We sell kitchenware to households that use oil both as a thin film on a pan and as a pour over a salad. We want a refillable oil sprayer bottle with a handle that does both.

1. Volume: 200,000 a year.
2. Holds at least 400 mL of cooking oil. The level can be seen, the oil is shaded from light, and the container keeps no smell.
3. At most 400 g empty, 220 mm high, 85 mm wide and 140 mm deep with the handle.
4. Held, sprayed and poured with one hand: at least 80 mm of grip, with 20 mm of finger room beside the container.
5. Each press gives 0.1 to 0.2 g of oil as a mist, slow presses included, and the spray stops with the press. A press takes at most 30 N and 15 mm of travel.
6. A dry sprayer starts within 30 presses, and it sprays until no more than 20 mL is left.
7. Pouring needs no cap to be taken off. The outlet stays shut up to 25 degrees of tilt, pours by 60 degrees, and shuts again when upright.
8. The cook can lock the outlet shut; the bottle then doesn't leak on its side.
9. The last drop doesn't run down the outside.
10. Refilled without tools, through an opening of at least 45 mm.
11. Lasts 20,000 presses and hand washing at 60 °C. Everything that touches oil meets EU 1935/2004.

We run a housewares plant with injection, blow and compression moulding, a press shop, light machining, welding, printing and assembly. Suppliers nearby offer glass, castings, rubber, tubing, wire goods, turned parts and standard hardware.

## Design

**A thumb behind the bottle, a pump inside the neck**

Two jobs share one head, and one hand does both. The fingers carry the bottle, so only the thumb is free to spray, and nothing is free to open a lid.

I start with the container. Amber glass shades the oil, shows the level and keeps no smell. It weighs 275 g, which leaves 125 g of the limit for the rest. A plastic bottle would be far lighter, but it scratches and holds the smell of old oil. At 74 mm across with 3 mm walls, the bottle holds about 460 mL below its neck. A stock 63-400 neck gives a clear bore of 53.6 mm, and 50.5 mm at the least.

For the spray I first consider charging the bottle with air. I take 0.3 MPa as the least pressure for a mist. Over the neck's 2,256 mm² that is 680 N on the closure, and the bottle would have to be vented before each pour. A piston pump puts only a thimbleful of oil under pressure.

A straight button over a thin pump could meet the force limit: at 15 mm of travel, 162 mm³ needs a bore of only 3.7 mm. But the pump has to hang inside the neck, within 27 mm of the axis, while the thumb of a hand on the handle lands about 57 mm behind it. So I use a lever. Its pin is 7 mm ahead of the axis and the pump 17 mm behind it. The thumb works 64 mm from the pin and the stem head 23.7 mm, a ratio of 2.7.

The pump has a 7 mm bore and a 4.2 mm stroke: 38.5 × 4.2 = 162 mm³, or 0.15 g. At 1 MPa the oil takes 38.5 N and the return spring 24.5 N at the end of the stroke. Divided by 2.7 that is 23 N at the thumb, about 25 N with ring drag. A 30 N press gives 81 N at the stem. Less 14 N of spring and some 5 N of drag, that makes about 1.6 MPa, my design pressure. The lever then pulls up on its 3 mm pin with 81 − 30 = 51 N, about 4 MPa of bearing pressure in two cheeks 2.2 mm thick there.

**Getting thick oil to break up**

The nozzle belongs at the front, with the spout between it and the pump. A nozzle on the moving stem, as on a finger pump, would spray into the spout. A hose therefore leaves the stem head sideways, loops round the spout and bends with the stroke. It is hard TPU, 4 × 2.5 mm, rated to burst at 6.5 MPa. I estimate that it stores 6 mm³ at 1 MPa, under 4% of a shot, so little oil follows the press. Ferrules hold it on double barbs.

A swirl chamber is the usual way to make a mist. Here the oil moves at about 22 m/s through a passage near 0.3 mm, with a viscosity of about 0.07 Pa·s. The Reynolds number is 915 × 22 × 0.0003 / 0.07, or about 86, so viscosity would kill the swirl. I use a domed bore cut by a V notch instead. Oil turns inward from both sides, collides in a slit of 0.22 × 0.4 mm and spreads into a level fan. A 100-mesh strainer at the intake guards the slit, and a needle clears it from outside.

The outlet ball's spring is very soft, because a dry pump can raise little pressure. Its 0.05 N over a seat of 2.5 mm² opens at 0.2 bar. The price is that no valve holds the oil back until the pressure is high: pressure depends on how fast the thumb moves.

**A flap that works by tilt**

A flip lid needs a thumb that is already busy, and a twist valve needs a second hand. Gravity needs neither. The flap swings on a 1.5 mm pin, with a 5.3 g steel slug hung 7 mm below it. The flap's front part keeps it shut when upright; past about 38 degrees, by my estimate, the slug swings it open. A flat silicone plug rests on the spout's level mouth, so closing takes no squeeze.

That light touch can't seal a bottle on its side, so a slider in the cover pushes a sprung bolt under the flap's tail. The bolt is bent by 1.2 mm and presses the plug down with about 2 N when new; I allow for half of that after creep. Oil in an upturned bottle lifts with about 0.25 N.

The spout has a 7 × 7 mm duct and a beak leaning 40 degrees. A bib under its lip catches the last drop and leads it to the deck, where a gutter falls 2.5 mm to a duckbill valve. Drips go back in there, and so does the air that replaces the oil.

**Hanging a full bottle from its head**

A closed loop handle would need a second fixing on the glass and would get in the way of unscrewing. An open-ended one leaves with the head. A solid grip 18 mm wide would sink as it cools, so it is a channel with 2 mm walls, closed by a back on four pegs.

The full bottle weighs about 0.8 kg. Its weight goes through the neck thread into the base, whose rim stands on a ledge inside the shell, so no snap carries it while the bottle is upright. Six ribs in notches take the unscrewing torque.

The glass is 0.5 mm prouder than the head on each side, so bare it would meet the table first if the bottle fell over. A silicone guard ring just below the head stands 3 mm out from the glass and takes that blow. Its free bore is 71 mm, so it grips the 74 mm glass by its stretch, and it sits above the 400 mL level.

**Moulds and assembly**

At 200,000 a year the plastic pieces are injection moulded, which asks for even walls and draft. Shell, base, cover, handle back, front plate, flap, spout and most pump and nozzle housings are PP. Most pieces that slide or spring are acetal: lever, slider and piston among them. The base's thread stands in by about 1 mm on a 31 mm radius, so it strips off its core at some 3% stretch. The plug and the guard ring are compression moulded and the gasket die-cut. Both tubes are extruded and set warm; springs are coiled, the slug headed and the intake weight turned. Glass, balls, pins, O-rings, ferrules, strainer and duckbill are bought.

The pump is filled from above and closed with its snap-in retainer; then the outlet ball, its spring and the stem head go on. The nozzle snaps together through the front plate, and the hose joins the two. They go into the base, followed by spout, lever and flap. This block drops into the shell, and the cover snaps on with its slider, shutting both pins in. Gasket, vent valve and dip tube follow from below. The guard ring is stretched over the bottle's shoulder, and the head screws on the bottle.

**Against the brief**

The processes suit 200,000 a year; line rates are to be tested. Capacity is met at about 460 mL, and so is the neck at 53.6 mm, opened without tools. Amber glass meets the needs for a visible level, shade and no smell, and the flap leaves no cap to take off. Mass is met at 370 g. Size is met at 194 mm high, 80 mm wide over the guard ring and about 125 mm deep. The grip is met with 90 mm of length and 22 mm of finger room at its narrowest, beside the guard ring.

Dose is met by calculation at 0.15 g, force at about 25 N for 1 MPa, and travel at 12.6 mm at the lever's very tip. Mist at every press speed is missed. A 0.1 s press puts roughly 0.4 MPa behind the slit, but one slower than about 0.12 s falls under 0.3 MPa and gives a thin stream. Both figures, and the clean stop, are to be tested. Before release, the outlet ball and its soft spring must give way to a precompression valve, which stays shut until the oil is at spraying pressure and then snaps wide open, so that the slit gets that pressure too. How a dry pump gets its air out past it has to be worked out, and it may cost priming presses and thumb force.

Priming is to be tested; I estimate 16 presses, 22 at worst, with the soft spring. The last 20 mL is to be tested too: the middle of the intake lies 3.7 mm above the lowest floor. The flap's angles, the lock's seal, the drip return, 20,000 presses, washing and food-contact migration are all to be tested.

Some trade-offs stay. The guard ring leaves the glass bare at the heel, and what fall the bottle survives is to be tested. The cover isn't meant to come off, so the head is rinsed through the flap's opening. The gate stubs of cover and nozzle disc would show, so they are cut flush after moulding, which costs a step. The stem head's mould line runs along part of its hose tail, behind the sealing barb. The moulds of shell and lever have short shut-offs within 2 degrees of the pull, which the toolmaker has to lean. The model still has the outlet ball with its soft spring and these steep shut-offs, and it lacks the precompression valve.

design.py (build123d, millimetres) builds the pieces and their assembly, and ends with product, the parts list, where each made piece names the folder of its shop programs. Its other words: bodies: what moves as one, the first standing still; joins: how the copies of a body hold; joints: a tree, each at 0 in the pose drawn; holds_by: the pair that keeps a setting, or hand, or load; stops: copies that meet at the end of a range; followers: pushed along until they touch; springs: their two ends; order: each copy with the way it comes from, and how far; show: about six seconds of the product at work; comes_out: pulls right out; tube: a soft hose that may be pinched shut; slings: cloth or cord fast to two bodies; limbs: a latch, tab or flap that bends as part of its piece; yearly: how many are made in a year; spec: the ratings, loads, sizes and flows of such a product; lead: screwed in along its way. Part 1 of 2:

FILE: design.py
"""Oil sprayer and pourer: a moulded head with a thumb pump and a gravity flap, on an amber glass bottle."""
from math import cos, radians, sin, sqrt, tan

from build123d import *


WALL, DRAFT, PLAY, SEAM, TIGHT = 2, 0.6, 0.2, 0.12, 0.04  # PLAY, SEAM and TIGHT are a side
SLOPE, LAND = tan(radians(DRAFT)), 2.8  # a seat is free of draft over LAND
BEAD, RING_CORD, GLAND, GLAND_L = 0.4, 1.5, 1.2, 2  # retaining beads; O-rings, squeezed 20%

# Bottle
BOTTLE_R, SHOULDER, GLASS, HEEL = 37, 135, 3, 12.5
NECK_R, THREAD_R, NECK_H, PITCH, THREAD_DOWN = 29.8, 31, 10, 4.23, 6.6  # 63-400 neck finish: H 9.6 to 10.4, bore 50.5 at least
GASKET_T, GASKET_R, GASKET_BORE_R, GASKET_SQUEEZE = 2, 30.5, 24.6, 0.4
GUARD_Z, GUARD_T, GUARD_L = 120, 3, 10  # on the straight glass, above the 400 mL level
BOTTLE_H = SHOULDER + NECK_H
THREAD_Z = BOTTLE_H - THREAD_DOWN

# Head: heights count from the shell's lower edge
HEAD_Z, HEAD_R, HEAD_H = 136, 36.5, 56
PLATE_HALF, PLATE_Z, FLAP_HALF, FLAP_Z, NOZZLE_Z = 11.2, 18.3, 9.1, 39.5, 28.5
BORE_R, LEDGE_R, LEDGE, RIB_W, RIBS, FIRST_RIB, HOOK_Z, HOOK_ARC, BARB = 34.2, 32.8, 1.5, 1.8, 6, 30, 3.7, 14, 0.6
BASE_R, BASE_BORE_R, RIM_R, RIM_TOP, RIM_FLAT, LIP_R = 33, 31.25, 34.1, 3.45, 33.4, 25
ROOF = BOTTLE_H - HEAD_Z + GASKET_T - GASKET_SQUEEZE
DECK = ROOF + WALL
CEILING = HEAD_H - WALL
SKIRT_Z, CLIP_Z, CLIP_Y, CLIP_W, CLIP_H, LUG_H, DECK_RIB_H = 48, 38, 12.1, 4, 4, 6.5, 7
GUTTER_END, SUMP, VENT_X, VENT_R, NIPPLE_L, VALVE_L = 22, 2.5, 5, 2.1, 4.5, 10.5
VENT_Z = ROOF - SUMP
HOOKS = [Rot(0, 0, angle) for angle in (30, 150, 210, 330)]

# Handle and lever
HANDLE_X, HANDLE_TOP, HANDLE_UNDER, HANDLE_TIP = 68.5, 29.8, 11.5, -78.5
HANDLE_HALF, TIP_T, BACK_LEAN, FRONT_LEAN, THROAT_R, FINGER_R = 9.1, 10.5, 9, 10, 9.5, 4.5
PEGS, PEG_TOP, PEG_PITCH, PEG_D, PEG_L, PEG_CRUSH, WEEP_W, WEEP_H = 4, 2, 23, 2.5, 4.5, 0.1, 5, 2.5
LEVER_TOP, LEVER_END, LEVER_HALF, LEVER_WALL = 43.8, 65.8, 6.8, 1.8
PIVOT_X, LEVER_Z, LEVER_PIN, LEVER_SWING, LEVER_SKIRT, HUB_R = -7, 31, 3, 10, -2, 3.2
CHEEK_Y, CHEEK_T, CHEEK_AHEAD, CHEEK_BEHIND, PIN_L, PAD_R = 9.3, 1.7, 10.5, 7, 22, 5
SILL = LEVER_Z + LEVER_SKIRT / cos(radians(LEVER_SWING)) - (HEAD_R - PIVOT_X) * tan(radians(LEVER_SWING))

# Pump: heights count from its flange, at PUMP_Z
PUMP_X, PUMP_R, PUMP_FOOT, SOCKET_END, SOCKET_R = 17, 4.7, -26.6, -33.6, 3.1
PUMP_Z, CATCH, PISTON_GLAND, LEAD_W, LEAD_L = DECK + 2, 0.31, 1.22, 0.3, 0.85
PUMP_BORE_R, PUMP_SEAT, FLANGE_T, RETAINER_R, STEM_R, STEM_TOP, STEM_GRIP, STEM_HEAD_TOP = 3.5, -7, 1.2, 7.2, 2.5, 12, 5, 17
PISTON_TOP, PISTON_FACE, PISTON_NOSE, PISTON_RING, PUMP_RING, CAGE_R, CAGE_T = -1.8, -6.4, -15, 4.5, 9.5, 3.2, 1
NOSE_R, NOSE_TIP_R, NOSE_BORE_R, GATE_FLAT = 1.9, 1.8, 0.96, 2.75
INLET_BALL, INLET_APEX, OUTLET_BALL, OUTLET_APEX, BALL_LIFT = 3, -26.85, 2.5, -0.85, 0.8
RETURN_WIRE, RETURN_D, OUTLET_WIRE, OUTLET_D = 0.8, 6.2, 0.2, 2.5
BAND_R = PUMP_RING / 2 + 0.1
PORT_Z, RING_Z = NOZZLE_Z - PUMP_Z, (PISTON_TOP + PISTON_FACE) / 2
KEEPER_T = RING_Z - GLAND_L / 2 - PISTON_FACE
INLET_Z, OUTLET_Z = INLET_APEX + INLET_BALL / sqrt(2), OUTLET_APEX + OUTLET_BALL / sqrt(2)
CAGE_Z = INLET_Z + INLET_BALL / 2 + BALL_LIFT
SPRING_SEAT = CAGE_Z + CAGE_T
OUTLET_SPRING_Z = OUTLET_Z + sqrt((OUTLET_BALL / 2) ** 2 - (OUTLET_D / 2 - OUTLET_WIRE) ** 2)
REACH = PUMP_X - PIVOT_X
PAD_X, PAD_Z = REACH - 0.3, PUMP_Z + STEM_HEAD_TOP + PAD_R - LEVER_Z
STROKE = PAD_X * sin(radians(LEVER_SWING)) + PAD_Z * (1 - cos(radians(LEVER_SWING)))
FREE_STROKE = STEM_TOP - STEM_GRIP - 2 * FLANGE_T

# Tubes
TUBE_R, TUBE_BORE_R, DIP_DROP, DIP_R, DIP_BEND, DIP_RUN = 2, 1.25, 61.5, 48, 58.5, 17.5
SINKER_R, SINKER_L, SINKER_GROOVE, SINKER_EDGE = 3, 10, 1.5, 0.3
SINKER_BORE_R, TAIL_L, TAIL_R, TAIL_TIP_R, TAIL_BARB_R, TAIL_BARB_L = 0.8, 6, 1.3, 1.2, 1.5, 2
MESH_R, MESH_T, MESH_SEAT, DRILL_POINT = 2.25, 0.6, 1, 118
BARB_END, BARB_L, BARB_BACK, BARB_BORE_R, HOSE_START, HOSE_R, FERRULE_L, FERRULE_WALL = 11.5, 2, 0.2, 0.6, 5.5, 12, 7.5, 0.3

# Nozzle: lengths count along the spray from the back of the disc
DISC_X, DISC_R, DISC_T, RECESS_R, RECESS_Z, KEYHOLE_L, INSERT_R, INSERT_FACE, DIMPLE_R = -34.2, 8, 2.6, 3.2, 0.9, 5.6, 2.5, 1.8, 0.8
SEAT_T, BARREL_R, BARREL_END, COLLAR_T, STUB_R, STUB_TIP_R, STUB_END, NOZZLE_PORT = 1.5, 3.8, -10.4, 1, 1.5, 1.15, -5, -8.2
LEG_T, LEG_L, LATCH_Z, LATCH_W, LATCH_L, LATCH_H = 1.3, 8, -6.2, 4, 2, 0.75
FEED_R, FEED_Z, DOME_R, DOME_Z, NOTCH_Z, NOTCH_ANGLE = 0.5, 0.6, 0.2, 1.35, 1.15, 60  # the slit is 0.22 x 0.4

# Spout, flap and lock
SPOUT_X, DUCT, SPOUT_WALL, SPOUT_LEAN, LIP_X, MOUTH_L, MOUTH_Z, MOUTH_R, MOUTH_RIM = -17.3, 7, 1, 40, -31, 11, 47, 6.6, 0.6
FOOT_R, SPOUT_SEAT, KEY_R, KEY_W, BIB_X, BIB_Z, BIB_HALF, BIB_FALL = 6.1, 7, 8.5, 1.6, -33.6, 42.5, 7, 25
FLAP_PIN_Z, FLAP_PIN, FLAP_SWING, FLAP_TAIL, SPUR_DROP = 51, 1.5, 55, 10, 4
WEIGHT_AT, WEIGHT_D, WEIGHT_L, WEIGHT_EDGE, HANGER_R = (1.8, -7), 7, 17.5, 0.3, 5
PLUG_R, PLUG_T, STUD_R, STUD_BORE_R, STUD_L = 7.8, 1.6, 2.8, 1.6, 5
LOCK_TRAVEL, SLIDER_L, NECK_HALF, LEAF_ROOT, DETENT_X, DETENT_R = 4.5, 18.5, 1.2, 11.6, 2.6, 1.3
BOLT_ROOT, BOLT_T, BOLT_HALF, BOLT_BEND, BOLT_LEAD = 16.5, 1.4, 5.5, 1.2, 1.2
LEAN, MOUTH_X, DUCT_X = radians(SPOUT_LEAN), LIP_X + MOUTH_L / 2, SPOUT_X - DUCT / 2 + 0.25
KNEE_Z, NAPE_Z = MOUTH_Z - (DUCT_X - LIP_X) / tan(LEAN), MOUTH_Z - (DUCT_X + DUCT - 0.55 - LIP_X - MOUTH_L) / tan(LEAN)
THROAT = Plane((DUCT_X, 0, KNEE_Z), z_dir=(MOUTH_Z - KNEE_Z, 0, DUCT_X - LIP_X - MOUTH_L))
STOP_X = PIVOT_X + WEIGHT_AT[0] * cos(radians(FLAP_SWING)) + WEIGHT_AT[1] * sin(radians(FLAP_SWING)) - HANGER_R
SLIDER_X = PIVOT_X + FLAP_TAIL + LOCK_TRAVEL
BOLT_TOP = FLAP_PIN_Z - SPUR_DROP + BOLT_BEND - HEAD_H

UP = (Align.CENTER, Align.CENTER, Align.MIN)


def bore(z):
    """The shell's inside radius at a height."""
    return BORE_R + z * SLOPE


def pump_bore(z):
    """The cylinder's inside radius at a height; it has its size where the piston ring runs."""
    return PUMP_BORE_R + (z - RING_Z + STROKE / 2) * SLOPE


def turned(*profile, arc=360):
    """A body of revolution about z through (r, z) or (r, z, corner radius); a sector is centred on +y."""
    with BuildPart() as body:
        with BuildSketch(Plane.XZ.rotated((0, 0, 90 - arc / 2 if arc < 360 else 0))) as section:
            Polygon(*[corner[:2] for corner in profile], align=None)
            for r, z, radius in [corner for corner in profile if len(corner) == 3]:
                fillet(section.vertices().sort_by_distance((r, z, 0))[0], radius)
        revolve(axis=Axis.Z, revolution_arc=arc)
    return body.part


def taper(radius, z0, z1, way):
    """A drafted plug that has its radius at z0 and widens (1) or narrows (-1) toward z1."""
    return turned((0, z0), (radius, z0), (radius + way * abs(z1 - z0) * SLOPE, z1), (0, z1))


def wedge(half, z, slope=SLOPE, reach=120):
    """A slab about y = 0 that is 2 x half wide at height z and widens upward."""
    with BuildPart() as body:
        with BuildSketch(Plane.YZ):
            low, high = half - reach * slope, half + reach * slope
            Polygon((-low, z - reach), (low, z - reach), (high, z + reach), (-high, z + reach), align=None)
        extrude(amount=reach, both=True)
    return body.part


def u_shape(half, bottom):
    """A drafted U through the front of the head, open at the top."""
    centre, top = bottom + half, HEAD_H + 1
    mouth = half + (top - centre) * SLOPE
    with BuildPart() as body:
        with BuildSketch(Plane.YZ.offset(-HEAD_R - 1)):
            with BuildLine():
                Polyline((half, centre), (mouth, top), (-mouth, top), (-half, centre))
                ThreePointArc((-half, centre), (0, bottom), (half, centre))
            make_face()
        extrude(amount=10)
    return body.part


def thread(root, crest, land, z):
    """One right-hand turn of the 63-400 thread, with flanks of 30 degrees."""
    foot = land / 2 + abs(crest - root) * tan(radians(30))
    with BuildPart() as body:
        with BuildLine() as path:
            Helix(PITCH, PITCH, root, center=(0, 0, z))
        with BuildSketch(Plane.XZ):
            Polygon((root, z - foot), (crest, z - land / 2), (crest, z + land / 2), (root, z + foot), align=None)
        sweep(path=path.line, is_frenet=True)
    return body.part


def tube(path, outer, inner):
    """A tube along a path."""
    with BuildPart() as body:
        with BuildSketch(Plane(path @ 0, z_dir=path % 0)):
            Circle(outer)
            Circle(inner, mode=Mode.SUBTRACT)
        sweep(path=path)
    return body.part


def add_barb(z, start):
    """A bored hose tail with two barbs toward -y, for 4 x 2.5 tube; the ferrule grips its root too.
    The barbs are low and their backs slope, so that they can strip out of one bore, without a seam."""
    tip, shank, crest, first, second = TUBE_BORE_R + 0.08, TUBE_BORE_R + 0.12, TUBE_BORE_R + 0.25, BARB_END - 4.5, BARB_END - BARB_L
    with Locations(Location((0, 0, z), (90, 0, 0))):
        add(turned((0, start), (TUBE_R, start), (TUBE_R, HOSE_START), (shank, HOSE_START), (shank, first - BARB_BACK), (crest, first),
                   (shank, second - BARB_BACK), (crest, second), (tip, BARB_END), (0, BARB_END)))
        add(taper(BARB_BORE_R, BARB_END, start - 2, -1), mode=Mode.SUBTRACT)


def add_bead(crest, z, way=1, mode=Mode.ADD):
    """A retaining ring that stands out (1) or in (-1), round so that it strips from its mould."""
    with Locations((0, 0, z)):
        Torus(crest - way * BEAD, BEAD, mode=mode)


def handle_back_x(z):
    return HANDLE_X + (HANDLE_TOP - z) * tan(radians(BACK_LEAN))


def handle_front_x(z):
    return handle_back_x(HANDLE_TIP) - TIP_T - (z - HANDLE_TIP) * tan(radians(FRONT_LEAN))


def handle_form():
    """The handle's outside."""
    with BuildPart() as body:
        with BuildSketch(Plane.XZ) as side:
            Polygon((30, HANDLE_UNDER), (handle_front_x(HANDLE_UNDER), HANDLE_UNDER), (handle_front_x(HANDLE_TIP), HANDLE_TIP), (handle_back_x(HANDLE_TIP), HANDLE_TIP),
                    (HANDLE_X, HANDLE_TOP), (30, HANDLE_TOP + 0.5), align=None)
            fillet(side.vertices().group_by(Axis.Y)[1].sort_by(Axis.X)[-1], THROAT_R)
        extrude(amount=10, both=True, taper=1)
        add(wedge(HANDLE_HALF, HANDLE_TOP), mode=Mode.INTERSECT)
        sides = [e for e in body.edges() if min(abs(v.Y) for v in e.vertices()) > 3 and e.center().X > 31 and HANDLE_TIP + 1 < e.center().Z < HANDLE_TOP - 1]
        back = [e for e in sides if e.length > HANDLE_TOP - HANDLE_TIP]
        fillet([e for e in sides if e not in back], FINGER_R)
        fillet(back, 3)
        fillet([e for e in body.edges() if max(v.Z for v in e.vertices()) < HANDLE_TIP + 1 and abs(e.center().Y) > 0.1], 1.2)
    return body.part


def channel_width(inset):
    """The slab between the handle's side walls, drafted upward and rearward."""
    return Pos(HEAD_R, 0, HANDLE_TOP) * Rot(0, 45, 0) * wedge(HANDLE_HALF - inset, 0, SLOPE * sqrt(2))


def handle_room(inset):
    """The handle's channel, open at the back, and the lever's slot in the shell."""
    under, tip = HANDLE_UNDER + inset, HANDLE_TIP + inset
    with BuildPart() as room:
        with BuildSketch(Plane.XZ) as side:
            Polygon((30, under), (handle_front_x(under) + inset, under), (handle_front_x(tip) + inset, tip), (110, tip - 0.5), (110, 80), (30, 80), align=None)
            fillet(side.vertices().group_by(Axis.Y)[2].sort_by(Axis.X)[-1], THROAT_R + inset)
        extrude(amount=10, both=True)
        add(channel_width(inset), mode=Mode.INTERSECT)
        fillet([e for e in room.edges() if abs(e.center().Y) > 3 and 31 < e.center().X < 80 and e.center().Z < HANDLE_TOP], FINGER_R - inset)
        # the lever stops flat on the sloping sill
        with BuildSketch(Plane.XZ):
            Polygon((0, 0), (HEAD_R + SILL * SLOPE, 0), (HEAD_R, SILL), (0, SILL + HEAD_R * tan(radians(LEVER_SWING))), align=None)
        extrude(amount=HANDLE_HALF, both=True, mode=Mode.SUBTRACT)
    return room.part


def peg_places():
    """Where pegs locate the handle's back; z points into the channel."""
    heights = [PEG_TOP - k * PEG_PITCH for k in range(PEGS)]
    return [Location((handle_back_x(z) - WALL, 0, z), (0, -90, 0)) for z in heights]


def make_bottle():
    inner, mouth, under = BOTTLE_R - GLASS, NECK_R - GLASS, SHOULDER - GLASS
    with BuildPart() as bottle:
        add(turned((0, 3), (10, 3, 20), (23, 0, 10), (BOTTLE_R, 0, HEEL), (BOTTLE_R, SHOULDER, 4.5), (NECK_R, SHOULDER, 1), (NECK_R, BOTTLE_H, 0.6),
                   (mouth, BOTTLE_H, 0.6), (mouth, under, 3), (inner, under, 2.5), (inner, 3.5, 9), (23, 3.5, 10), (10, 7.5, 20), (0, 7.5)))
        add(thread(NECK_R - 0.2, THREAD_R, 1, THREAD_Z))
    return bottle.part


def make_guard_ring():
    # takes the blow if the bottle falls over; drawn as stretched on the glass, and moulded with a bore of 71
    inner, outer = BOTTLE_R - TIGHT, BOTTLE_R + GUARD_T
    return turned((inner, 0), (outer, 0, 1), (outer, GUARD_L, 1), (inner, GUARD_L))


def make_shell():
    with BuildPart() as shell:
        Cylinder(HEAD_R, HEAD_H, align=UP)
        fillet(shell.edges().filter_by(GeomType.CIRCLE), 0.6)
        add(handle_form())
        # a ledge carries the base, and barbs over gaps in the ledge hold it down
        add(turned((0, 0), (LEDGE_R, 0), (LEDGE_R, LEDGE), (bore(LEDGE), LEDGE), (bore(HEAD_H), HEAD_H), (0, HEAD_H)), mode=Mode.SUBTRACT)
        with Locations(*HOOKS):
            wall, crest = bore(HOOK_Z), RIM_R - BARB
            add(turned((0, 0), (wall + 0.06, 0), (wall, HOOK_Z), (0, HOOK_Z), arc=HOOK_ARC + 2), mode=Mode.SUBTRACT)
            add(turned((crest, HOOK_Z), (wall + 0.3, HOOK_Z), (wall + 0.3, HOOK_Z + 3.5), (crest, HOOK_Z + 0.5), arc=HOOK_ARC))
        # ribs guide the base in and key it
        with BuildSketch(Plane.XY.offset(LEDGE)):
            with PolarLocations(BASE_R + 1.4, RIBS, start_angle=FIRST_RIB):
                Rectangle(2.5, RIB_W)
        extrude(amount=SKIRT_Z - LEDGE, taper=DRAFT)
        add(u_shape(PLATE_HALF + SEAM, PLATE_Z - SEAM), mode=Mode.SUBTRACT)
        add(handle_room(WALL), mode=Mode.SUBTRACT)
        # posts for the handle's back, whose round pegs crush into their six-sided holes
        with BuildPart():
            with Locations(*peg_places()):
                add(taper(PEG_D / 2 + 1.1, 0.4, 12, 1))
            with BuildSketch(*peg_places()):
                RegularPolygon(PEG_D / 2 - PEG_CRUSH, 6, major_radius=False)
            extrude(amount=12, taper=DRAFT, mode=Mode.SUBTRACT)
            add(handle_room(WALL / 2), mode=Mode.INTERSECT)
    return shell.part


def make_handle_back():
    # closes the handle's channel, pressed in on its pegs
    with BuildPart() as back:
        with BuildSketch(Plane.XZ):
            low, deep = HANDLE_TIP + WALL, WALL + LAND
            Polygon((100, low), (100, HANDLE_TOP + 1), (HANDLE_X - WALL, HANDLE_TOP + 1), (HANDLE_X - WALL, HANDLE_TOP),
                    (handle_back_x(HANDLE_UNDER) - deep, HANDLE_UNDER), (handle_back_x(low) - deep, low), align=None)
        extrude(amount=10, both=True)
        add(handle_form(), mode=Mode.INTERSECT)
        add(channel_width(WALL), mode=Mode.INTERSECT)
        with BuildPart(mode=Mode.SUBTRACT):
            with BuildSketch(Plane.XZ):
                Polygon((50, HANDLE_TIP), (handle_back_x(HANDLE_TIP) - WALL, HANDLE_TIP), (HANDLE_X - WALL, HANDLE_TOP), (50, HANDLE_TOP), align=None)
            extrude(amount=10, both=True)
            add(wedge(HANDLE_HALF - WALL - 1, HANDLE_TOP), mode=Mode.INTERSECT)
        with Locations(*peg_places()):
            add(taper(PEG_D / 2, -0.5, PEG_L, -1))
        # wash water runs out at the foot
        with Locations((handle_back_x(low), 0, low)):
            Box(2 * deep, WEEP_W, 2 * WEEP_H, mode=Mode.SUBTRACT)
    return back.part


def gutter(z, half):
    """What lies between a level and two slopes that fall from it to the vent."""
    with BuildPart() as body:
        with BuildSketch(Plane.XZ):
            Polygon((-GUTTER_END, z), (VENT_X, z - SUMP), (GUTTER_END, z), align=None)
        extrude(amount=half, both=True)
    return body.part

def make_base():
    # screw cap with the deck that carries pump, spout and pivots
    with BuildPart() as base:
        lean = 0.17
        add(turned((0, ROOF), (LIP_R - 1.1, ROOF), (LIP_R - 1.05, ROOF - LAND), (LIP_R, ROOF - LAND, 0.5), (LIP_R, ROOF), (BASE_BORE_R, ROOF, 0.4),
                   (BASE_BORE_R + lean, 0), (LEDGE_R - PLAY, 0), (LEDGE_R - SEAM, LEDGE), (RIM_R - 0.3, LEDGE), (RIM_R, LEDGE + 0.6), (RIM_R, RIM_TOP),
                   (BASE_R, RIM_TOP), (BASE_R - lean, DECK), (0, DECK)))
        # a flat on the rim keeps the gate's stub off the shell
        with Locations((RIM_FLAT, 0, 0)):
            Box(WALL, RIM_R, DECK, align=(Align.MIN, Align.CENTER, Align.MIN), mode=Mode.SUBTRACT)
        # mates with the 63-400 neck finish; shallow enough to strip off its core
        add(thread(BASE_BORE_R + 0.35, THREAD_R - 0.6, 0.7, THREAD_Z - HEAD_Z - 1.3))
        # notches between lugs take the hand's torque from the shell's ribs
        with PolarLocations(BASE_R + 1.05, RIBS, start_angle=FIRST_RIB):
            Box(2, RIB_W + 2 * SEAM, 2 * DECK, mode=Mode.SUBTRACT)
        with BuildSketch(Plane.XY.offset(RIM_TOP)):
            with PolarLocations(BASE_R + 0.1, RIBS, start_angle=FIRST_RIB), GridLocations(0, RIB_W + 2 * SEAM + 2.4, 1, 2):
                Rectangle(1.5, 2.4)
        extrude(amount=LUG_H, taper=DRAFT)
        # the deck has a rim, and a gutter that leads drips back into the bottle by the vent
        add(gutter(ROOF, CHEEK_Y + CHEEK_T))
        add(gutter(DECK, CHEEK_Y), mode=Mode.SUBTRACT)
        add(turned((31.1, DECK), (32.7, DECK), (32.65, DECK + LAND), (31.2, DECK + LAND)))
        with Locations((VENT_X, 0, VENT_Z)):
            add(turned((0, -NIPPLE_L), (VENT_R, -NIPPLE_L), (VENT_R + 0.06, 0), (VENT_R + 1, 0), (VENT_R + 1, 1), (0, 1)))
            add_bead(VENT_R + 0.2, 1 - NIPPLE_L)
            add(turned((0, -NIPPLE_L), (1.1, -NIPPLE_L), (1.2, 1), (3, WALL + 0.5), (0, WALL + 0.5)), mode=Mode.SUBTRACT)
        # the pump's socket, with the gland of its O-ring
        with Locations((PUMP_X, 0, PUMP_Z)):
            gland, step = BAND_R + GLAND, ROOF - PUMP_Z - 1
            add(turned((0, 0), (gland + 1, 0), (gland + 1.06, step), (PUMP_R + 1.4, step - 0.6), (PUMP_R + 1.3, PUMP_SEAT), (0, PUMP_SEAT)))
            add(taper(PUMP_R - TIGHT, 0, PUMP_SEAT, -1), mode=Mode.SUBTRACT)
            add(taper(gland, -GLAND_L, 0, 1), mode=Mode.SUBTRACT)
            # lead-ins for the ring and for the cylinder's bead
            for radius, z in ((gland, 0), (PUMP_R - TIGHT, -GLAND_L)):
                add(turned((0, z), (radius + LEAD_W, z), (radius - LEAD_W, z - 2 * LEAD_L), (0, z - 2 * LEAD_L)), mode=Mode.SUBTRACT)
        # the spout's socket, and a fork for its key
        with BuildSketch(Plane.XY.offset(ROOF)), Locations((SPOUT_X, 0)):
            Rectangle(KEY_R, KEY_W + 3, align=(Align.MIN, Align.CENTER))
        extrude(amount=WALL + 2.5, taper=DRAFT)
        with Locations((SPOUT_X, 0, 0)):
            add(turned((0, SPOUT_SEAT), (FOOT_R + 1.1, SPOUT_SEAT), (FOOT_R + 1.2, ROOF), (FOOT_R + 1.1, DECK), (0, DECK)))
            socket = FOOT_R - 2 * TIGHT
            add(turned((0, SPOUT_SEAT), (socket, SPOUT_SEAT), (socket + 0.05, DECK - 0.7), (socket + 0.35, DECK), (socket + 0.4, KNEE_Z), (0, KNEE_Z)), mode=Mode.SUBTRACT)
        with Locations((SPOUT_X, 0, DECK)):
            Box(KEY_R + 1, KEY_W + SEAM, 3, align=(Align.MIN, Align.CENTER, Align.MIN), mode=Mode.SUBTRACT)
        # cheeks for both pins, which lie two diameters or more from their edges, on ribs that carry the pump's thrust across the deck
        stop_z, spread, span = FLAP_PIN_Z - 4, (CEILING - ROOF) * SLOPE, 2 * CHEEK_Y + CHEEK_T
        with BuildSketch(Plane.XY.offset(ROOF)):
            with GridLocations(0, span, 1, 2), Locations((PIVOT_X - CHEEK_AHEAD, 0)):
                Rectangle(CHEEK_AHEAD + CHEEK_BEHIND, CHEEK_T + 2 * spread, align=(Align.MIN, Align.CENTER))
        extrude(amount=CEILING - ROOF, taper=DRAFT)
        with BuildSketch(Plane.XY.offset(DECK)):
            with GridLocations(0, span, 1, 2):
                Rectangle(54, CHEEK_T)
        extrude(amount=DECK_RIB_H, taper=DRAFT)
        # clips for the cover, each over a foot that the mould's side core stands on
        with BuildSketch(Plane.YZ.offset(PIVOT_X)):
            wall = CHEEK_Y + 1
            Polygon((wall, CLIP_Z), (CLIP_Y, CLIP_Z), (CLIP_Y, CLIP_Z + 0.6), (wall, CLIP_Z + CLIP_H), align=None)
            mirror(about=Plane.YZ)
        extrude(amount=CLIP_W / 2, both=True)
        with BuildSketch(Plane.XY.offset(DECK)), Locations((PIVOT_X, 0)), GridLocations(0, wall + CLIP_Y + 0.2, 1, 2):
            Rectangle(CLIP_W + 0.3, CLIP_Y + 0.2 - wall)
        extrude(amount=DECK_RIB_H, taper=DRAFT)
        # the flap's stops
        with BuildSketch(Plane.XY.offset(ROOF)):
            with GridLocations(0, 2 * CHEEK_Y, 1, 2), Locations((STOP_X - 0.6, 0)):
                Rectangle(1.2 + 2 * (stop_z - ROOF) * SLOPE, 4)
        extrude(amount=stop_z - ROOF, taper=DRAFT)
        for z, pin in ((LEVER_Z, LEVER_PIN), (FLAP_PIN_Z, FLAP_PIN)):
            with Locations((PIVOT_X, 0, z)):
                Cylinder(pin / 2 - 0.01, 30, rotation=(90, 0, 0), mode=Mode.SUBTRACT)
    return base.part


def flap_opening():
    """The cover's opening, which leaves the flap's tail room to dip."""
    with BuildPart() as opening:
        with BuildSketch(Plane.XY.offset(SKIRT_Z)):
            with Locations((PIVOT_X + FLAP_TAIL + 1.1, 0)):
                Rectangle(50, 2 * (FLAP_HALF + 0.4), align=(Align.MAX, Align.CENTER))
        extrude(amount=HEAD_H - SKIRT_Z, taper=DRAFT)
    return opening.part


def make_cover():
    # top of the head, with the flap's opening and the slider's slot
    with BuildPart() as cover:
        # it lies in the shell's mouth, on the ribs and the cheeks
        foot, low = bore(SKIRT_Z) - PLAY, SKIRT_Z + 0.1
        add(turned((0, CEILING), (foot - 1.6, CEILING, 0.6), (foot - 1.4, low), (foot, low), (bore(HEAD_H) - PLAY, HEAD_H), (0, HEAD_H)))
        # the tongue closes the lever's slot and is its upper stop
        with BuildPart():
            add(turned((foot - 0.1, LEVER_TOP), (HEAD_R - 0.22, LEVER_TOP), (HEAD_R, HEAD_H), (foot - 0.3, HEAD_H), arc=40), rotation=(0, 0, -90))
            add(channel_width(WALL + SEAM), mode=Mode.INTERSECT)
        # two tabs shut both pins in, and their windows snap over the cheeks' clips
        with BuildSketch(Plane.XY.offset(CEILING)):
            with Locations((PIVOT_X, 0)), GridLocations(0, PIN_L + 2.3, 1, 2):
                Rectangle(8, 1.8)
        extrude(amount=LEVER_Z - LEVER_PIN / 2 - CEILING, taper=DRAFT)
        with Locations((PIVOT_X, 0, CLIP_Z)):
            Box(CLIP_W + 2 * PLAY, 2 * PIN_L, CLIP_H + PLAY, align=UP, mode=Mode.SUBTRACT)
        add(flap_opening(), mode=Mode.SUBTRACT)
        with Locations((SLIDER_X + SLIDER_L, 0, CEILING)):
            Box(30, 2 * (NECK_HALF + PLAY), WALL, align=(Align.MAX, Align.CENTER, Align.MIN), mode=Mode.SUBTRACT)
        # a notch for each of the slider's settings
        with BuildSketch(Plane.XZ):
            with Locations((SLIDER_X + DETENT_X - LOCK_TRAVEL / 2, CEILING)), GridLocations(LOCK_TRAVEL, 0, 2, 1):
                Trapezoid(2.05, 0.55, 35, align=(Align.CENTER, Align.MIN))
        extrude(amount=4.5, both=True, mode=Mode.SUBTRACT)
    return cover.part


def make_front_plate():
    with BuildPart() as plate:
        add(turned((bore(0), 0), (HEAD_R, 0), (HEAD_R, HEAD_H - 0.4), (HEAD_R - 0.4, HEAD_H), (bore(HEAD_H), HEAD_H)))
        add(u_shape(PLATE_HALF, PLATE_Z), mode=Mode.INTERSECT)
        # flange behind the shell's wall
        with BuildPart():
            add(turned((32.8, DECK + PLAY), (bore(DECK + PLAY), DECK + PLAY), (bore(SKIRT_Z), SKIRT_Z), (33.1, SKIRT_Z)))
            with Locations((-HEAD_R, 0, 0)):
                Box(20, 2 * PLATE_HALF + 4.4, HEAD_H, align=UP, mode=Mode.INTERSECT)
            add(u_shape(PLATE_HALF - 1.6, PLATE_Z + 1.5), mode=Mode.SUBTRACT)
        # the disc's seat, with a window that keys its legs
        with Locations(NOZZLE):
            add(turned((0, -SEAT_T), (DISC_R + 1.7, -SEAT_T), (DISC_R + 1.7, 0.5), (0, 0.5)))
            Cylinder(DISC_R + 0.1, 5, align=UP, mode=Mode.SUBTRACT)
            Box(2 * (BARREL_R + LEG_T + 0.3), 2 * (BARREL_R + 0.1), 2 * SEAT_T, mode=Mode.SUBTRACT)
        add(u_shape(FLAP_HALF + PLAY, FLAP_Z - 0.7), mode=Mode.SUBTRACT)
    return plate.part


def make_nozzle_disc():
    with BuildPart() as disc:
        with BuildSketch(Plane.XZ):
            with BuildLine():
                Polyline((DISC_R, DISC_T - 1), (DISC_R, 0), (INSERT_R + 0.1, 0), (INSERT_R + 0.1, RECESS_Z), (RECESS_R - 0.2, RECESS_Z), (RECESS_R, DISC_T))
                RadiusArc((RECESS_R, DISC_T), (DISC_R, DISC_T - 1), 20)
            make_face()
        revolve(axis=Axis.Z)
        # two legs, whose windows snap over the nozzle body's latches
        with BuildSketch(), GridLocations(2 * BARREL_R + LEG_T + 0.1, 0, 2, 1):
            Rectangle(LEG_T, 2 * BARREL_R)
        extrude(amount=-LEG_L, taper=DRAFT)
        with Locations((0, 0, LATCH_Z)):
            Box(2 * DISC_R, LATCH_W + PLAY, LATCH_L + PLAY, align=UP, mode=Mode.SUBTRACT)
        # the tail of the keyhole
        with BuildSketch(Plane.XY.offset(RECESS_Z)):
            SlotCenterToCenter(2 * (KEYHOLE_L - 1.2), 2.4)
            split(bisect_by=Plane.YZ, keep=Keep.BOTTOM)
        extrude(amount=DISC_T, mode=Mode.SUBTRACT)
    return disc.part


def notch():
    """The V across the insert's outlet."""
    half = (INSERT_FACE - NOTCH_Z) * tan(radians(NOTCH_ANGLE / 2))
    with BuildPart() as body:
        with BuildSketch(Plane.XZ):
            Polygon((0, NOTCH_Z), (half, INSERT_FACE), (-half, INSERT_FACE), align=None)
        extrude(amount=DIMPLE_R + 0.1, both=True)
    return body.part


def make_nozzle_insert():
    with BuildPart() as insert:
        # the stub's tapered tip leads it through the O-ring
        add(turned((0, INSERT_FACE), (INSERT_R, INSERT_FACE), (INSERT_R, 0), (STUB_R, 0), (STUB_R, -COLLAR_T - LAND), (STUB_TIP_R, STUB_END), (0, STUB_END)))
        # the collar lies between the disc's legs, which keep the fan level
        with BuildSketch():
            RectangleRounded(2 * BARREL_R - 0.1, 2 * BARREL_R - 1, 1)
        extrude(amount=-COLLAR_T)
        # a dome turns the oil inward from both sides of a notch, and the two streams collide and spread into a fan;
        # a needle clears the slit from outside
        add(turned((0, STUB_END), (FEED_R + 0.1, STUB_END), (FEED_R, FEED_Z), (DOME_R, FEED_Z + FEED_R - DOME_R),
                   (DOME_R, DOME_Z, DOME_R - 0.05), (0, DOME_Z)), mode=Mode.SUBTRACT)
        add(notch(), mode=Mode.SUBTRACT)
        add(turned((0, INSERT_FACE - 0.2), (DIMPLE_R - 0.2, INSERT_FACE - 0.2), (DIMPLE_R, INSERT_FACE), (0, INSERT_FACE)), mode=Mode.SUBTRACT)
    return insert.part


def make_nozzle_body():
    # barrel for the insert's stub and its O-ring
    with BuildPart() as body:
        floor, step, gland = BARREL_END + 1.4, -COLLAR_T - GLAND_L, STUB_R + GLAND
        add(turned((0, BARREL_END), (BARREL_R, BARREL_END, 0.5), (BARREL_R, -COLLAR_T), (gland, -COLLAR_T), (gland, step), (STUB_R + 0.1, step), (STUB_R, floor), (0, floor)))
        # two latches, with square backs, carry the oil's thrust into the disc's legs
        with BuildSketch(Plane.XZ):
            crest = BARREL_R + LATCH_H
            Polygon((gland, LATCH_Z), (crest, LATCH_Z), (crest, LATCH_Z + 0.5), (BARREL_R - 0.1, LATCH_Z + LATCH_L), (gland, LATCH_Z + LATCH_L), align=None)
            mirror(about=Plane.YZ)
        extrude(amount=LATCH_W / 2, both=True)
        # two wings lie behind the front plate
        with Locations((0, 0, -SEAT_T - 0.1)), GridLocations(0, 2 * BARREL_R + 1.4, 1, 2):
            Box(2, 2.6, 2.6, align=(Align.CENTER, Align.CENTER, Align.MAX))
        add_barb(NOZZLE_PORT, BARREL_R - 0.7)
    return body.part


def lever_form(inset):
    """The lever's outside, or with an inset the room in it."""
    top, end, low, rake = LEVER_TOP - LEVER_Z - inset, LEVER_END - PIVOT_X - inset, -HUB_R - 1, tan(radians(BACK_LEAN))
    nose = -HUB_R - 0.5 - inset
    with BuildPart() as body:
        with BuildSketch(Plane.XZ) as side:
            Polygon((nose - 0.1, low), (end - (low - LEVER_SKIRT) * rake, low), (end - (top - LEVER_SKIRT) * rake, top),
                    (REACH - 4, top), (nose, HUB_R + 1 - 1.4 * inset), align=None)
            fillet(side.vertices().group_by(Axis.Y)[-1], 6.5 - inset)
        extrude(amount=10, both=True)
        add(wedge(LEVER_HALF - inset, 0, -SLOPE), mode=Mode.INTERSECT)
        fillet([e for e in body.edges() if abs(e.center().Y) > 3 and e.center().X > 0 and e.center().Z > 0], 2.6 - inset)
    return body.part


def lever_underside():
    """All below the lever's lower edge, which rises over the hose."""
    with BuildPart() as body:
        with BuildSketch(Plane.XZ):
            Polygon((-40, -HUB_R), (4, -HUB_R), (REACH - 4, 0.4), (REACH + 4, 0.4), (REACH + 12, LEVER_SKIRT), (120, LEVER_SKIRT), (120, -40), (-40, -40), align=None)
        extrude(amount=40, both=True)
    return body.part


def make_lever():
    """A channel, about its pivot."""
    roof = LEVER_TOP - LEVER_Z - LEVER_WALL
    with BuildPart() as lever:
        add(lever_form(0))
        add([lever_form(LEVER_WALL), lever_underside()], mode=Mode.SUBTRACT)
        # the rib's curved edge presses the stem head
        with BuildSketch(Plane.XZ):
            Polygon((REACH - 0.8, 0), (REACH + 1, 0), (REACH + 1.12, roof + 0.2), (REACH - 0.92, roof + 0.2), align=None)
            with Locations((PAD_X, PAD_Z + PAD_R)):
                SlotCenterToCenter(2 * PAD_R, 2 * PAD_R, rotation=90, mode=Mode.INTERSECT)
        extrude(amount=LEVER_HALF - LEVER_WALL + 0.1, both=True)
        with BuildSketch(Plane.XZ.offset(LEVER_HALF - 0.5)):
            Circle(HUB_R - 0.4)
        hub = extrude(amount=CHEEK_Y - LEVER_HALF)
        mirror(hub, Plane.XZ)
        Cylinder(LEVER_PIN / 2 + 0.1, 30, rotation=(90, 0, 0), mode=Mode.SUBTRACT)
    return lever.part


def make_flap():
    """About its pin."""
    x, z = WEIGHT_AT
    under = CEILING - FLAP_PIN_Z
    with BuildPart() as flap:
        with Locations((-PIVOT_X, 0, -FLAP_PIN_Z)):
            add(turned((0, CEILING), (HEAD_R - WALL, CEILING, 0.6), (HEAD_R - WALL + 0.16, FLAP_Z), (HEAD_R - 0.18, FLAP_Z), (HEAD_R, HEAD_H), (0, HEAD_H)))
        with BuildPart(mode=Mode.INTERSECT):
            with Locations((-PIVOT_X, 0, -FLAP_PIN_Z)):
                add(u_shape(FLAP_HALF - 0.1, FLAP_Z))
            with Locations((FLAP_TAIL, 0, under)):
                Box(FLAP_TAIL + 25, 30, WALL, align=(Align.MAX, Align.CENTER, Align.MIN))
            add(wedge(FLAP_HALF - 0.1, FLAP_Z + FLAP_HALF - 0.1 - FLAP_PIN_Z), mode=Mode.INTERSECT)
        # hangers for pin and weight, which run forward as stiffening ribs
        with BuildPart():
            with BuildSketch(Plane.XZ):
                with BuildLine():
                    front = WALL - HEAD_R - PIVOT_X
                    Polyline((x + HANGER_R, z), (FLAP_TAIL - 1, under), (front, under), (front, under - 1), (-4, -1.5), (x - HANGER_R, z))
                    ThreePointArc((x - HANGER_R, z), (x, z - HANGER_R), (x + HANGER_R, z))
                make_face()
                Circle(FLAP_PIN / 2 + 0.1, mode=Mode.SUBTRACT)
                with Locations(WEIGHT_AT):
                    Circle(WEIGHT_D / 2 - TIGHT, mode=Mode.SUBTRACT)
            extrude(amount=10, both=True)
            add(wedge(FLAP_HALF - 0.1, FLAP_Z + FLAP_HALF - 0.1 - FLAP_PIN_Z), mode=Mode.INTERSECT)
            add(wedge(FLAP_HALF - 2.4, 0, -SLOPE), mode=Mode.SUBTRACT)
        # the bolt presses up under this spur; while the flap is open, spur and tail stand in its way
        with BuildPart():
            with BuildSketch(Plane.XZ):
                Polygon((FLAP_TAIL - 7, under), (FLAP_TAIL - 3, -SPUR_DROP), (FLAP_TAIL - 0.1, -SPUR_DROP), (FLAP_TAIL, under), align=None)
            extrude(amount=1, both=True)
            add(wedge(0.7, 0), mode=Mode.INTERSECT)
        with Locations((MOUTH_X - PIVOT_X, 0, under)):
            add(turned((STUD_BORE_R, 0), (STUD_BORE_R + 0.1, -STUD_L), (STUD_R, -STUD_L), (STUD_R + 0.05, 0)))
            add_bead(STUD_R + 0.2, 0.8 - STUD_L)
    return flap.part


def make_plug():
    # a soft flat brim that lies on the spout's mouth under the flap's weight, and bends onto it under the lock
    top, hub, hole = CEILING - MOUTH_Z, STUD_R + 1.4, STUD_R - 0.15
    return turned((0, 0), (PLUG_R, 0), (PLUG_R, PLUG_T), (hub, PLUG_T, 0.5), (hub, top), (hole, top), (hole, top - STUD_L), (0, top - STUD_L))


def make_slider():
    # the lock
    under, low = -WALL - 0.3, -WALL - 1.9
    with BuildPart() as slider:
        with BuildSketch(Plane.XZ):
            Polygon((0.5, 0), (SLIDER_L + 1, 0), (SLIDER_L + 0.5, 1.4), (1, 1.4), align=None)
        extrude(amount=6, both=True, taper=DRAFT)
        with Locations((SLIDER_L / 2 + 0.75, 0, 1.2)), GridLocations(3, 0, 5, 1):
            Cylinder(0.7, 6, rotation=(90, 0, 0))
        # a neck and a tooth run in the cover's slot
        with BuildSketch(Plane.XZ):
            Polygon((LEAF_ROOT, 0.5), (LEAF_ROOT, low + 0.5), (SLIDER_L, low + 0.5), (SLIDER_L, 0.5), align=None)
            Polygon((0, 0), (0, -1.1), (1.5, -1.1), (2, 0.5), (1, 0.5), align=None)
        extrude(amount=NECK_HALF, both=True)
        # foot under the cover, and the detent's leaf; it is drawn free, and a notch of the cover keeps it bent by 0.3
        with BuildSketch(Plane.XZ):
            Polygon((DETENT_X, low), (SLIDER_L, low), (SLIDER_L, under), (LEAF_ROOT, under), (LEAF_ROOT, low + 1.1), (DETENT_X, low + 1.1), align=None)
            with Locations((DETENT_X, low + DETENT_R)):
                Circle(DETENT_R)
        extrude(amount=4, both=True, taper=DRAFT)
        # the bolt is a leaf spring: the flap's spur bends it by BOLT_BEND, which takes up all play and keeps the plug pressed on the spout
        with BuildSketch(Plane.XZ) as side:
            nose, ramp, under_bolt = 0.3 - LOCK_TRAVEL, BOLT_TOP - BOLT_BEND - BOLT_LEAD, BOLT_TOP - BOLT_T
            Polygon((nose, ramp), (nose, ramp - 1), (nose + 1, ramp - 1), (-0.4, under_bolt), (SLIDER_L, under_bolt), (SLIDER_L, low + 0.5),
                    (BOLT_ROOT, low + 0.5), (BOLT_ROOT, BOLT_TOP), (-0.8, BOLT_TOP), align=None)
            fillet(side.vertices().sort_by_distance((BOLT_ROOT, BOLT_TOP, 0))[0], 0.6)
        extrude(amount=BOLT_HALF, both=True, taper=DRAFT)
    return slider.part

def make_cylinder():
    with BuildPart() as cylinder:
        floor, socket, cup, catch = INLET_APEX + 1.8, TUBE_R - TIGHT, RETAINER_R + 0.05, RETAINER_R - CATCH
        # the retainer's catch has a ramp on both sides, so that it strips off its core
        add(turned((pump_bore(0), 0), (pump_bore(0) + 0.3, FLANGE_T), (cup, FLANGE_T), (cup, 2 * FLANGE_T + catch - cup), (catch, 2 * FLANGE_T), (catch, 2 * FLANGE_T + 0.3),
                   (cup, 3 * FLANGE_T), (cup + 1.15, 3 * FLANGE_T), (cup + 1.15, 2.5 * FLANGE_T), (cup + 1.1, 0),
                   (BAND_R, 0), (BAND_R, 0.4 - GLAND_L), (PUMP_R - GLAND_L * SLOPE, -GLAND_L),
                   (PUMP_R + PUMP_FOOT * SLOPE, PUMP_FOOT + 0.6), (SOCKET_R + 0.1, PUMP_FOOT - 0.4),
                   (SOCKET_R, SOCKET_END), (socket + 0.05, SOCKET_END), (socket, PUMP_FOOT - LAND), (socket, PUMP_FOOT), (0.85, PUMP_FOOT), (0.85, INLET_APEX + 0.85),
                   (1.8, floor), (pump_bore(floor), floor)))
        # one bead catches under the base's socket, the other bites the dip tube
        add_bead(PUMP_R + 0.12, PUMP_SEAT - 0.45)
        add_bead(TUBE_R - 0.2, PUMP_FOOT - LAND + 0.6, -1)
        # ribs guide the inlet ball and carry its cage
        ball = INLET_BALL / 2 + PLAY
        with PolarLocations(0, 4):
            add(turned((ball, floor - 0.2), (PUMP_BORE_R, floor - 0.2), (PUMP_BORE_R, CAGE_Z), (ball + 0.05, CAGE_Z), arc=26))
    return cylinder.part


def make_cage():
    # its ring seats the return spring, and its bar stops the inlet ball; a flat keeps the gate's stub off the bore
    with BuildPart() as cage:
        with BuildSketch():
            Circle(CAGE_R)
            Circle(CAGE_R - 1, mode=Mode.SUBTRACT)
            Rectangle(2 * CAGE_R - 1, 1)
            split(bisect_by=Plane.YZ.offset(GATE_FLAT), keep=Keep.BOTTOM)
        extrude(amount=CAGE_T)
    return cage.part


def make_piston():
    # piston with its hollow stem and the outlet valve's seat; the ring's gland is open toward the nose, so that it has no seam
    land, root = PUMP_BORE_R - PLAY, PUMP_BORE_R - PISTON_GLAND
    with BuildPart() as piston:
        low, high = RING_Z - GLAND_L / 2, RING_Z + GLAND_L / 2
        add(turned((NOSE_BORE_R, PISTON_NOSE), (NOSE_TIP_R, PISTON_NOSE), (NOSE_R, PISTON_FACE), (NOSE_R, low), (root, low), (root, high),
                   (land, high), (land, PISTON_TOP), (STEM_R, PISTON_TOP), (STEM_R, STEM_TOP), (1.7, STEM_TOP), (1.6, OUTLET_APEX + 1.6), (0.8, OUTLET_APEX + 0.8)))
        add_bead(STEM_R + SEAM, STEM_TOP - STEM_GRIP / 2)
    return piston.part


def make_keeper():
    # a washer that closes the piston ring's gland, captive between the return spring and the piston's shoulder; a flat keeps the gate's stub off the bore
    with BuildPart() as keeper:
        with BuildSketch():
            Circle(PUMP_BORE_R - PLAY)
            Circle(NOSE_R + 0.05, mode=Mode.SUBTRACT)
            split(bisect_by=Plane.YZ.offset(GATE_FLAT), keep=Keep.BOTTOM)
        extrude(amount=KEEPER_T)
    return keeper.part


def make_retainer():
    # guides the stem and stops the piston; the spring holds it up against the cylinder's catch
    with BuildPart() as retainer:
        under = FLANGE_T + PLAY
        with Locations((0, 0, under)):
            Cylinder(RETAINER_R, 2 * FLANGE_T - under, align=UP)
        chamfer(retainer.edges().sort_by(Axis.Z)[-1], CATCH)
        add(taper(pump_bore(under) - 0.06, under, PISTON_TOP, -1))
        add(taper(STEM_R + 0.15, 2 * FLANGE_T, PISTON_TOP, 1), mode=Mode.SUBTRACT)
    return retainer.part


def make_stem_head():
    # takes the lever's push and turns the oil into the hose
    mouth, outer = STEM_TOP - STEM_GRIP, STEM_R + 1.3
    with BuildPart() as head:
        add(turned((0, mouth), (outer, mouth), (outer, STEM_TOP), (outer - 0.8, STEM_TOP + 1), (outer - 0.8, STEM_HEAD_TOP, 0.4), (0, STEM_HEAD_TOP)))
        add_barb(PORT_Z, 2)
        add(turned((0, mouth), (STEM_R + 0.2, mouth), (STEM_R - TIGHT, mouth + 0.5), (STEM_R - TIGHT, STEM_TOP),
                   (0.85, STEM_TOP), (0.8, PORT_Z + 1), (0, PORT_Z + 1)), mode=Mode.SUBTRACT)
        add_bead(STEM_R + SEAM, STEM_TOP - STEM_GRIP / 2, mode=Mode.SUBTRACT)
    return head.part


def make_gasket():
    with BuildPart() as gasket:
        with BuildSketch():
            Circle(GASKET_R)
            Circle(GASKET_BORE_R, mode=Mode.SUBTRACT)
        extrude(amount=GASKET_T)
    return gasket.part


def make_vent_valve():
    # a duckbill that lets air and drips in and no oil out
    # its lips lie shut until the bottle draws air; they are drawn parted
    with BuildPart() as valve:
        for radius, lip, mode in ((VENT_R + 0.7, 0.7, Mode.ADD), (VENT_R - 0.15, 0.2, Mode.SUBTRACT)):
            with BuildPart(mode=mode):
                with BuildSketch(Plane.XZ):
                    half, neck = radius + 0.1, -NIPPLE_L - 0.5
                    Polygon((-half, 0), (-half, neck), (-lip, -VALVE_L), (lip, -VALVE_L), (half, neck), (half, 0), align=None)
                extrude(amount=half, both=True)
                Cylinder(radius, 3 * VALVE_L, mode=Mode.INTERSECT)
    return valve.part


def trough(wall):
    """The room in the spout's leaning beak, or with a wall its outside."""
    with BuildPart() as body:
        with BuildSketch(Plane.XY.offset(MOUTH_Z)), Locations((LIP_X - wall / cos(LEAN), 0)):
            RectangleRounded(2 * MOUTH_L, DUCT + 2 * wall, DUCT / 2 + wall - 0.5, align=(Align.MIN, Align.CENTER))
        extrude(amount=2 * MOUTH_L, dir=(sin(LEAN), 0, -cos(LEAN)))
        split(bisect_by=THROAT, keep=Keep.BOTTOM)
    return body.part


def duct():
    """The room in the spout's leg, under its leaning roof."""
    with BuildPart() as body:
        with BuildSketch(Plane.XZ):
            Polygon((SPOUT_X - DUCT / 2, DECK - 1), (SPOUT_X + DUCT / 2, DECK - 1), (SPOUT_X + DUCT / 2 - 0.3, NAPE_Z),
                    (LIP_X + MOUTH_L, MOUTH_Z), (DUCT_X, KNEE_Z), align=None)
        extrude(amount=DUCT, both=True)
        add(wedge(DUCT / 2, DECK - 1, -SLOPE), mode=Mode.INTERSECT)
    return body.part


def flare(radius, depth):
    return Pos(MOUTH_X, 0, MOUTH_Z) * turned((0, 0), (radius, 0), (1.5, -depth), (0, -depth))


def make_spout():
    # a beak on an upright duct; its flared mouth is round and level, square to the plug's fall
    front, back, end = SPOUT_X - DUCT / 2 - SPOUT_WALL, SPOUT_X + DUCT / 2 + SPOUT_WALL, SPOUT_SEAT - 1.2
    with BuildPart() as spout:
        with BuildSketch(Plane.XZ):
            Polygon((front, DECK + 0.5), (back, DECK + 0.5), (back, NAPE_Z), (LIP_X + MOUTH_L + 0.4, MOUTH_Z + 1), (front, MOUTH_Z + 1), align=None)
        extrude(amount=DUCT / 2 + SPOUT_WALL, both=True, taper=1)
        # a bib under the lip catches the last drop, and sheds it down the duct's outside into the base's gutter
        with BuildSketch(Plane.XZ), Locations((BIB_X, BIB_Z)):
            Rectangle(front - BIB_X + 1, 1.2, rotation=-BIB_FALL, align=(Align.MIN, Align.MAX))
        extrude(amount=BIB_HALF, both=True, taper=DRAFT)
        add([trough(SPOUT_WALL), flare(MOUTH_R + MOUTH_RIM, 5.5)])
        Cylinder(-BIB_X, MOUTH_Z, align=UP, mode=Mode.INTERSECT)
        # the round foot seals in the deck, between a flange and a bead, and a key stands in its fork
        with BuildSketch(Plane.XY.offset(DECK)), Locations((SPOUT_X, 0)):
            SlotOverall(2 * FOOT_R + 3, 2 * FOOT_R + 0.5, rotation=90)
        extrude(amount=SPOUT_WALL)
        with Locations((SPOUT_X, 0, 0)):
            add(turned((0, DECK), (FOOT_R + 0.2, DECK), (FOOT_R + 0.05, DECK - 0.6), (FOOT_R - 0.02, end), (FOOT_R - 0.9, end), (FOOT_R - 1, DECK - 1), (0, DECK - 1)))
            add_bead(FOOT_R + 0.2, SPOUT_SEAT - 0.4)
        with Locations((SPOUT_X + KEY_R, 0, DECK)):
            Box(KEY_R - DUCT / 2, KEY_W, 3, align=(Align.MAX, Align.CENTER, Align.MIN))
        add([trough(0) & wedge(DUCT / 2 - 0.02, MOUTH_Z), duct(), flare(MOUTH_R, 3.5)], mode=Mode.SUBTRACT)
    return spout.part


def make_dip_tube():
    with BuildLine(Plane.XZ) as path:
        Line((0, 0), (0, -DIP_DROP))
        JernArc((0, -DIP_DROP), (0, -1), DIP_R, -DIP_BEND)
        PolarLine((-DIP_R * (1 - cos(radians(DIP_BEND))), -DIP_DROP - DIP_R * sin(radians(DIP_BEND))), DIP_RUN, -90 - DIP_BEND)
    return tube(path.wire(), TUBE_R, TUBE_BORE_R)


def make_hose():
    # loops from the stem head round the spout to the nozzle; the hard tube hardly swells, so the spray stops with the stroke
    # food-grade TPU of 64 Shore D, bursting at 65 bar; it is set warm to this shape, so that it doesn't spring against its barbs
    far, front = -BARB_END - HOSE_R, DISC_X - NOZZLE_PORT
    with BuildLine() as path:
        FilletPolyline((PUMP_X, -HOSE_START), (PUMP_X, far), (front, far), (front, -HOSE_START), radius=HOSE_R)
    return tube(path.wire(), TUBE_R, TUBE_BORE_R)


def make_ferrule():
    # as crimped
    return sleeve(2 * (TUBE_R - TIGHT + FERRULE_WALL), FERRULE_WALL, FERRULE_L)


def make_strainer():
    # a rimmed disc of gauze, finer than the nozzle's slit
    # its 0.15 meshes are drawn as a few large ones
    with BuildPart() as strainer:
        Cylinder(MESH_R + 0.05, MESH_T, align=UP)
        with GridLocations(0.9, 0.9, 3, 3):
            Box(0.7, 0.7, 2 * MESH_T, mode=Mode.SUBTRACT)
    return strainer.part


def make_tube_weight():
    """Draws the soft dip tube's end down into the oil; the tube ends at z = 0."""
    with BuildPart() as weight:
        Cylinder(SINKER_R, SINKER_L, align=UP)
        chamfer(weight.edges().filter_by(GeomType.CIRCLE), SINKER_EDGE)
        groove = SINKER_L - SINKER_GROOVE
        add(turned((SINKER_R - 0.5, groove - 1), (SINKER_R, groove - 1), (SINKER_R, groove), (SINKER_R - 0.5, groove)), mode=Mode.SUBTRACT)
        # barbed tail
        barb = TAIL_BARB_L - TAIL_L
        add(turned((0, -TAIL_L), (TAIL_TIP_R, -TAIL_L), (TAIL_BARB_R, barb), (TAIL_R, barb), (TAIL_R, 0), (0, 0)))
        Cylinder(SINKER_BORE_R, 3 * SINKER_L, mode=Mode.SUBTRACT)
        # the strainer's seat
        seat = SINKER_L - MESH_SEAT
        add(turned((0, seat - MESH_R / tan(radians(DRILL_POINT / 2))), (MESH_R, seat), (MESH_R, SINKER_L), (0, SINKER_L)), mode=Mode.SUBTRACT)
    return weight.part


def make_flap_weight():
    with BuildPart() as weight:
        Cylinder(WEIGHT_D / 2, WEIGHT_L)  # its knurl is drawn smooth
        chamfer(weight.edges().filter_by(GeomType.CIRCLE), WEIGHT_EDGE)
    return weight.part


def sleeve(outer, wall, length):
    with BuildPart() as body:
        Cylinder(outer / 2, length, align=UP)
        Cylinder(outer / 2 - wall, length, align=UP, mode=Mode.SUBTRACT)
    return body.part


def make_return_spring():
    return sleeve(RETURN_D, RETURN_WIRE, PISTON_FACE - SPRING_SEAT)


def make_outlet_spring():
    return sleeve(OUTLET_D, OUTLET_WIRE, STEM_TOP - OUTLET_SPRING_Z)


def make_ball(d):
    with BuildPart() as ball:
        Sphere(d / 2)
    return ball.part


def make_pin(d):
    with BuildPart() as pin:
        Cylinder(d / 2, PIN_L, align=UP)
        chamfer(pin.edges().filter_by(GeomType.CIRCLE), d / 10)
    return pin.part


def make_ring(d):
    with BuildPart() as ring:
        Torus((d + RING_CORD) / 2, RING_CORD / 2)
    return ring.part


HEAD = Pos(0, 0, HEAD_Z)
NOZZLE = Location((DISC_X, 0, NOZZLE_Z), (0, -90, 0))
PUMP = HEAD * Pos(PUMP_X, 0, PUMP_Z)
LEVER = HEAD * Pos(PIVOT_X, 0, LEVER_Z)
FLAP = HEAD * Pos(PIVOT_X, 0, FLAP_PIN_Z)
SLIDER = HEAD * Pos(SLIDER_X, 0, HEAD_H)
DIP = PUMP * Pos(0, 0, PUMP_FOOT)
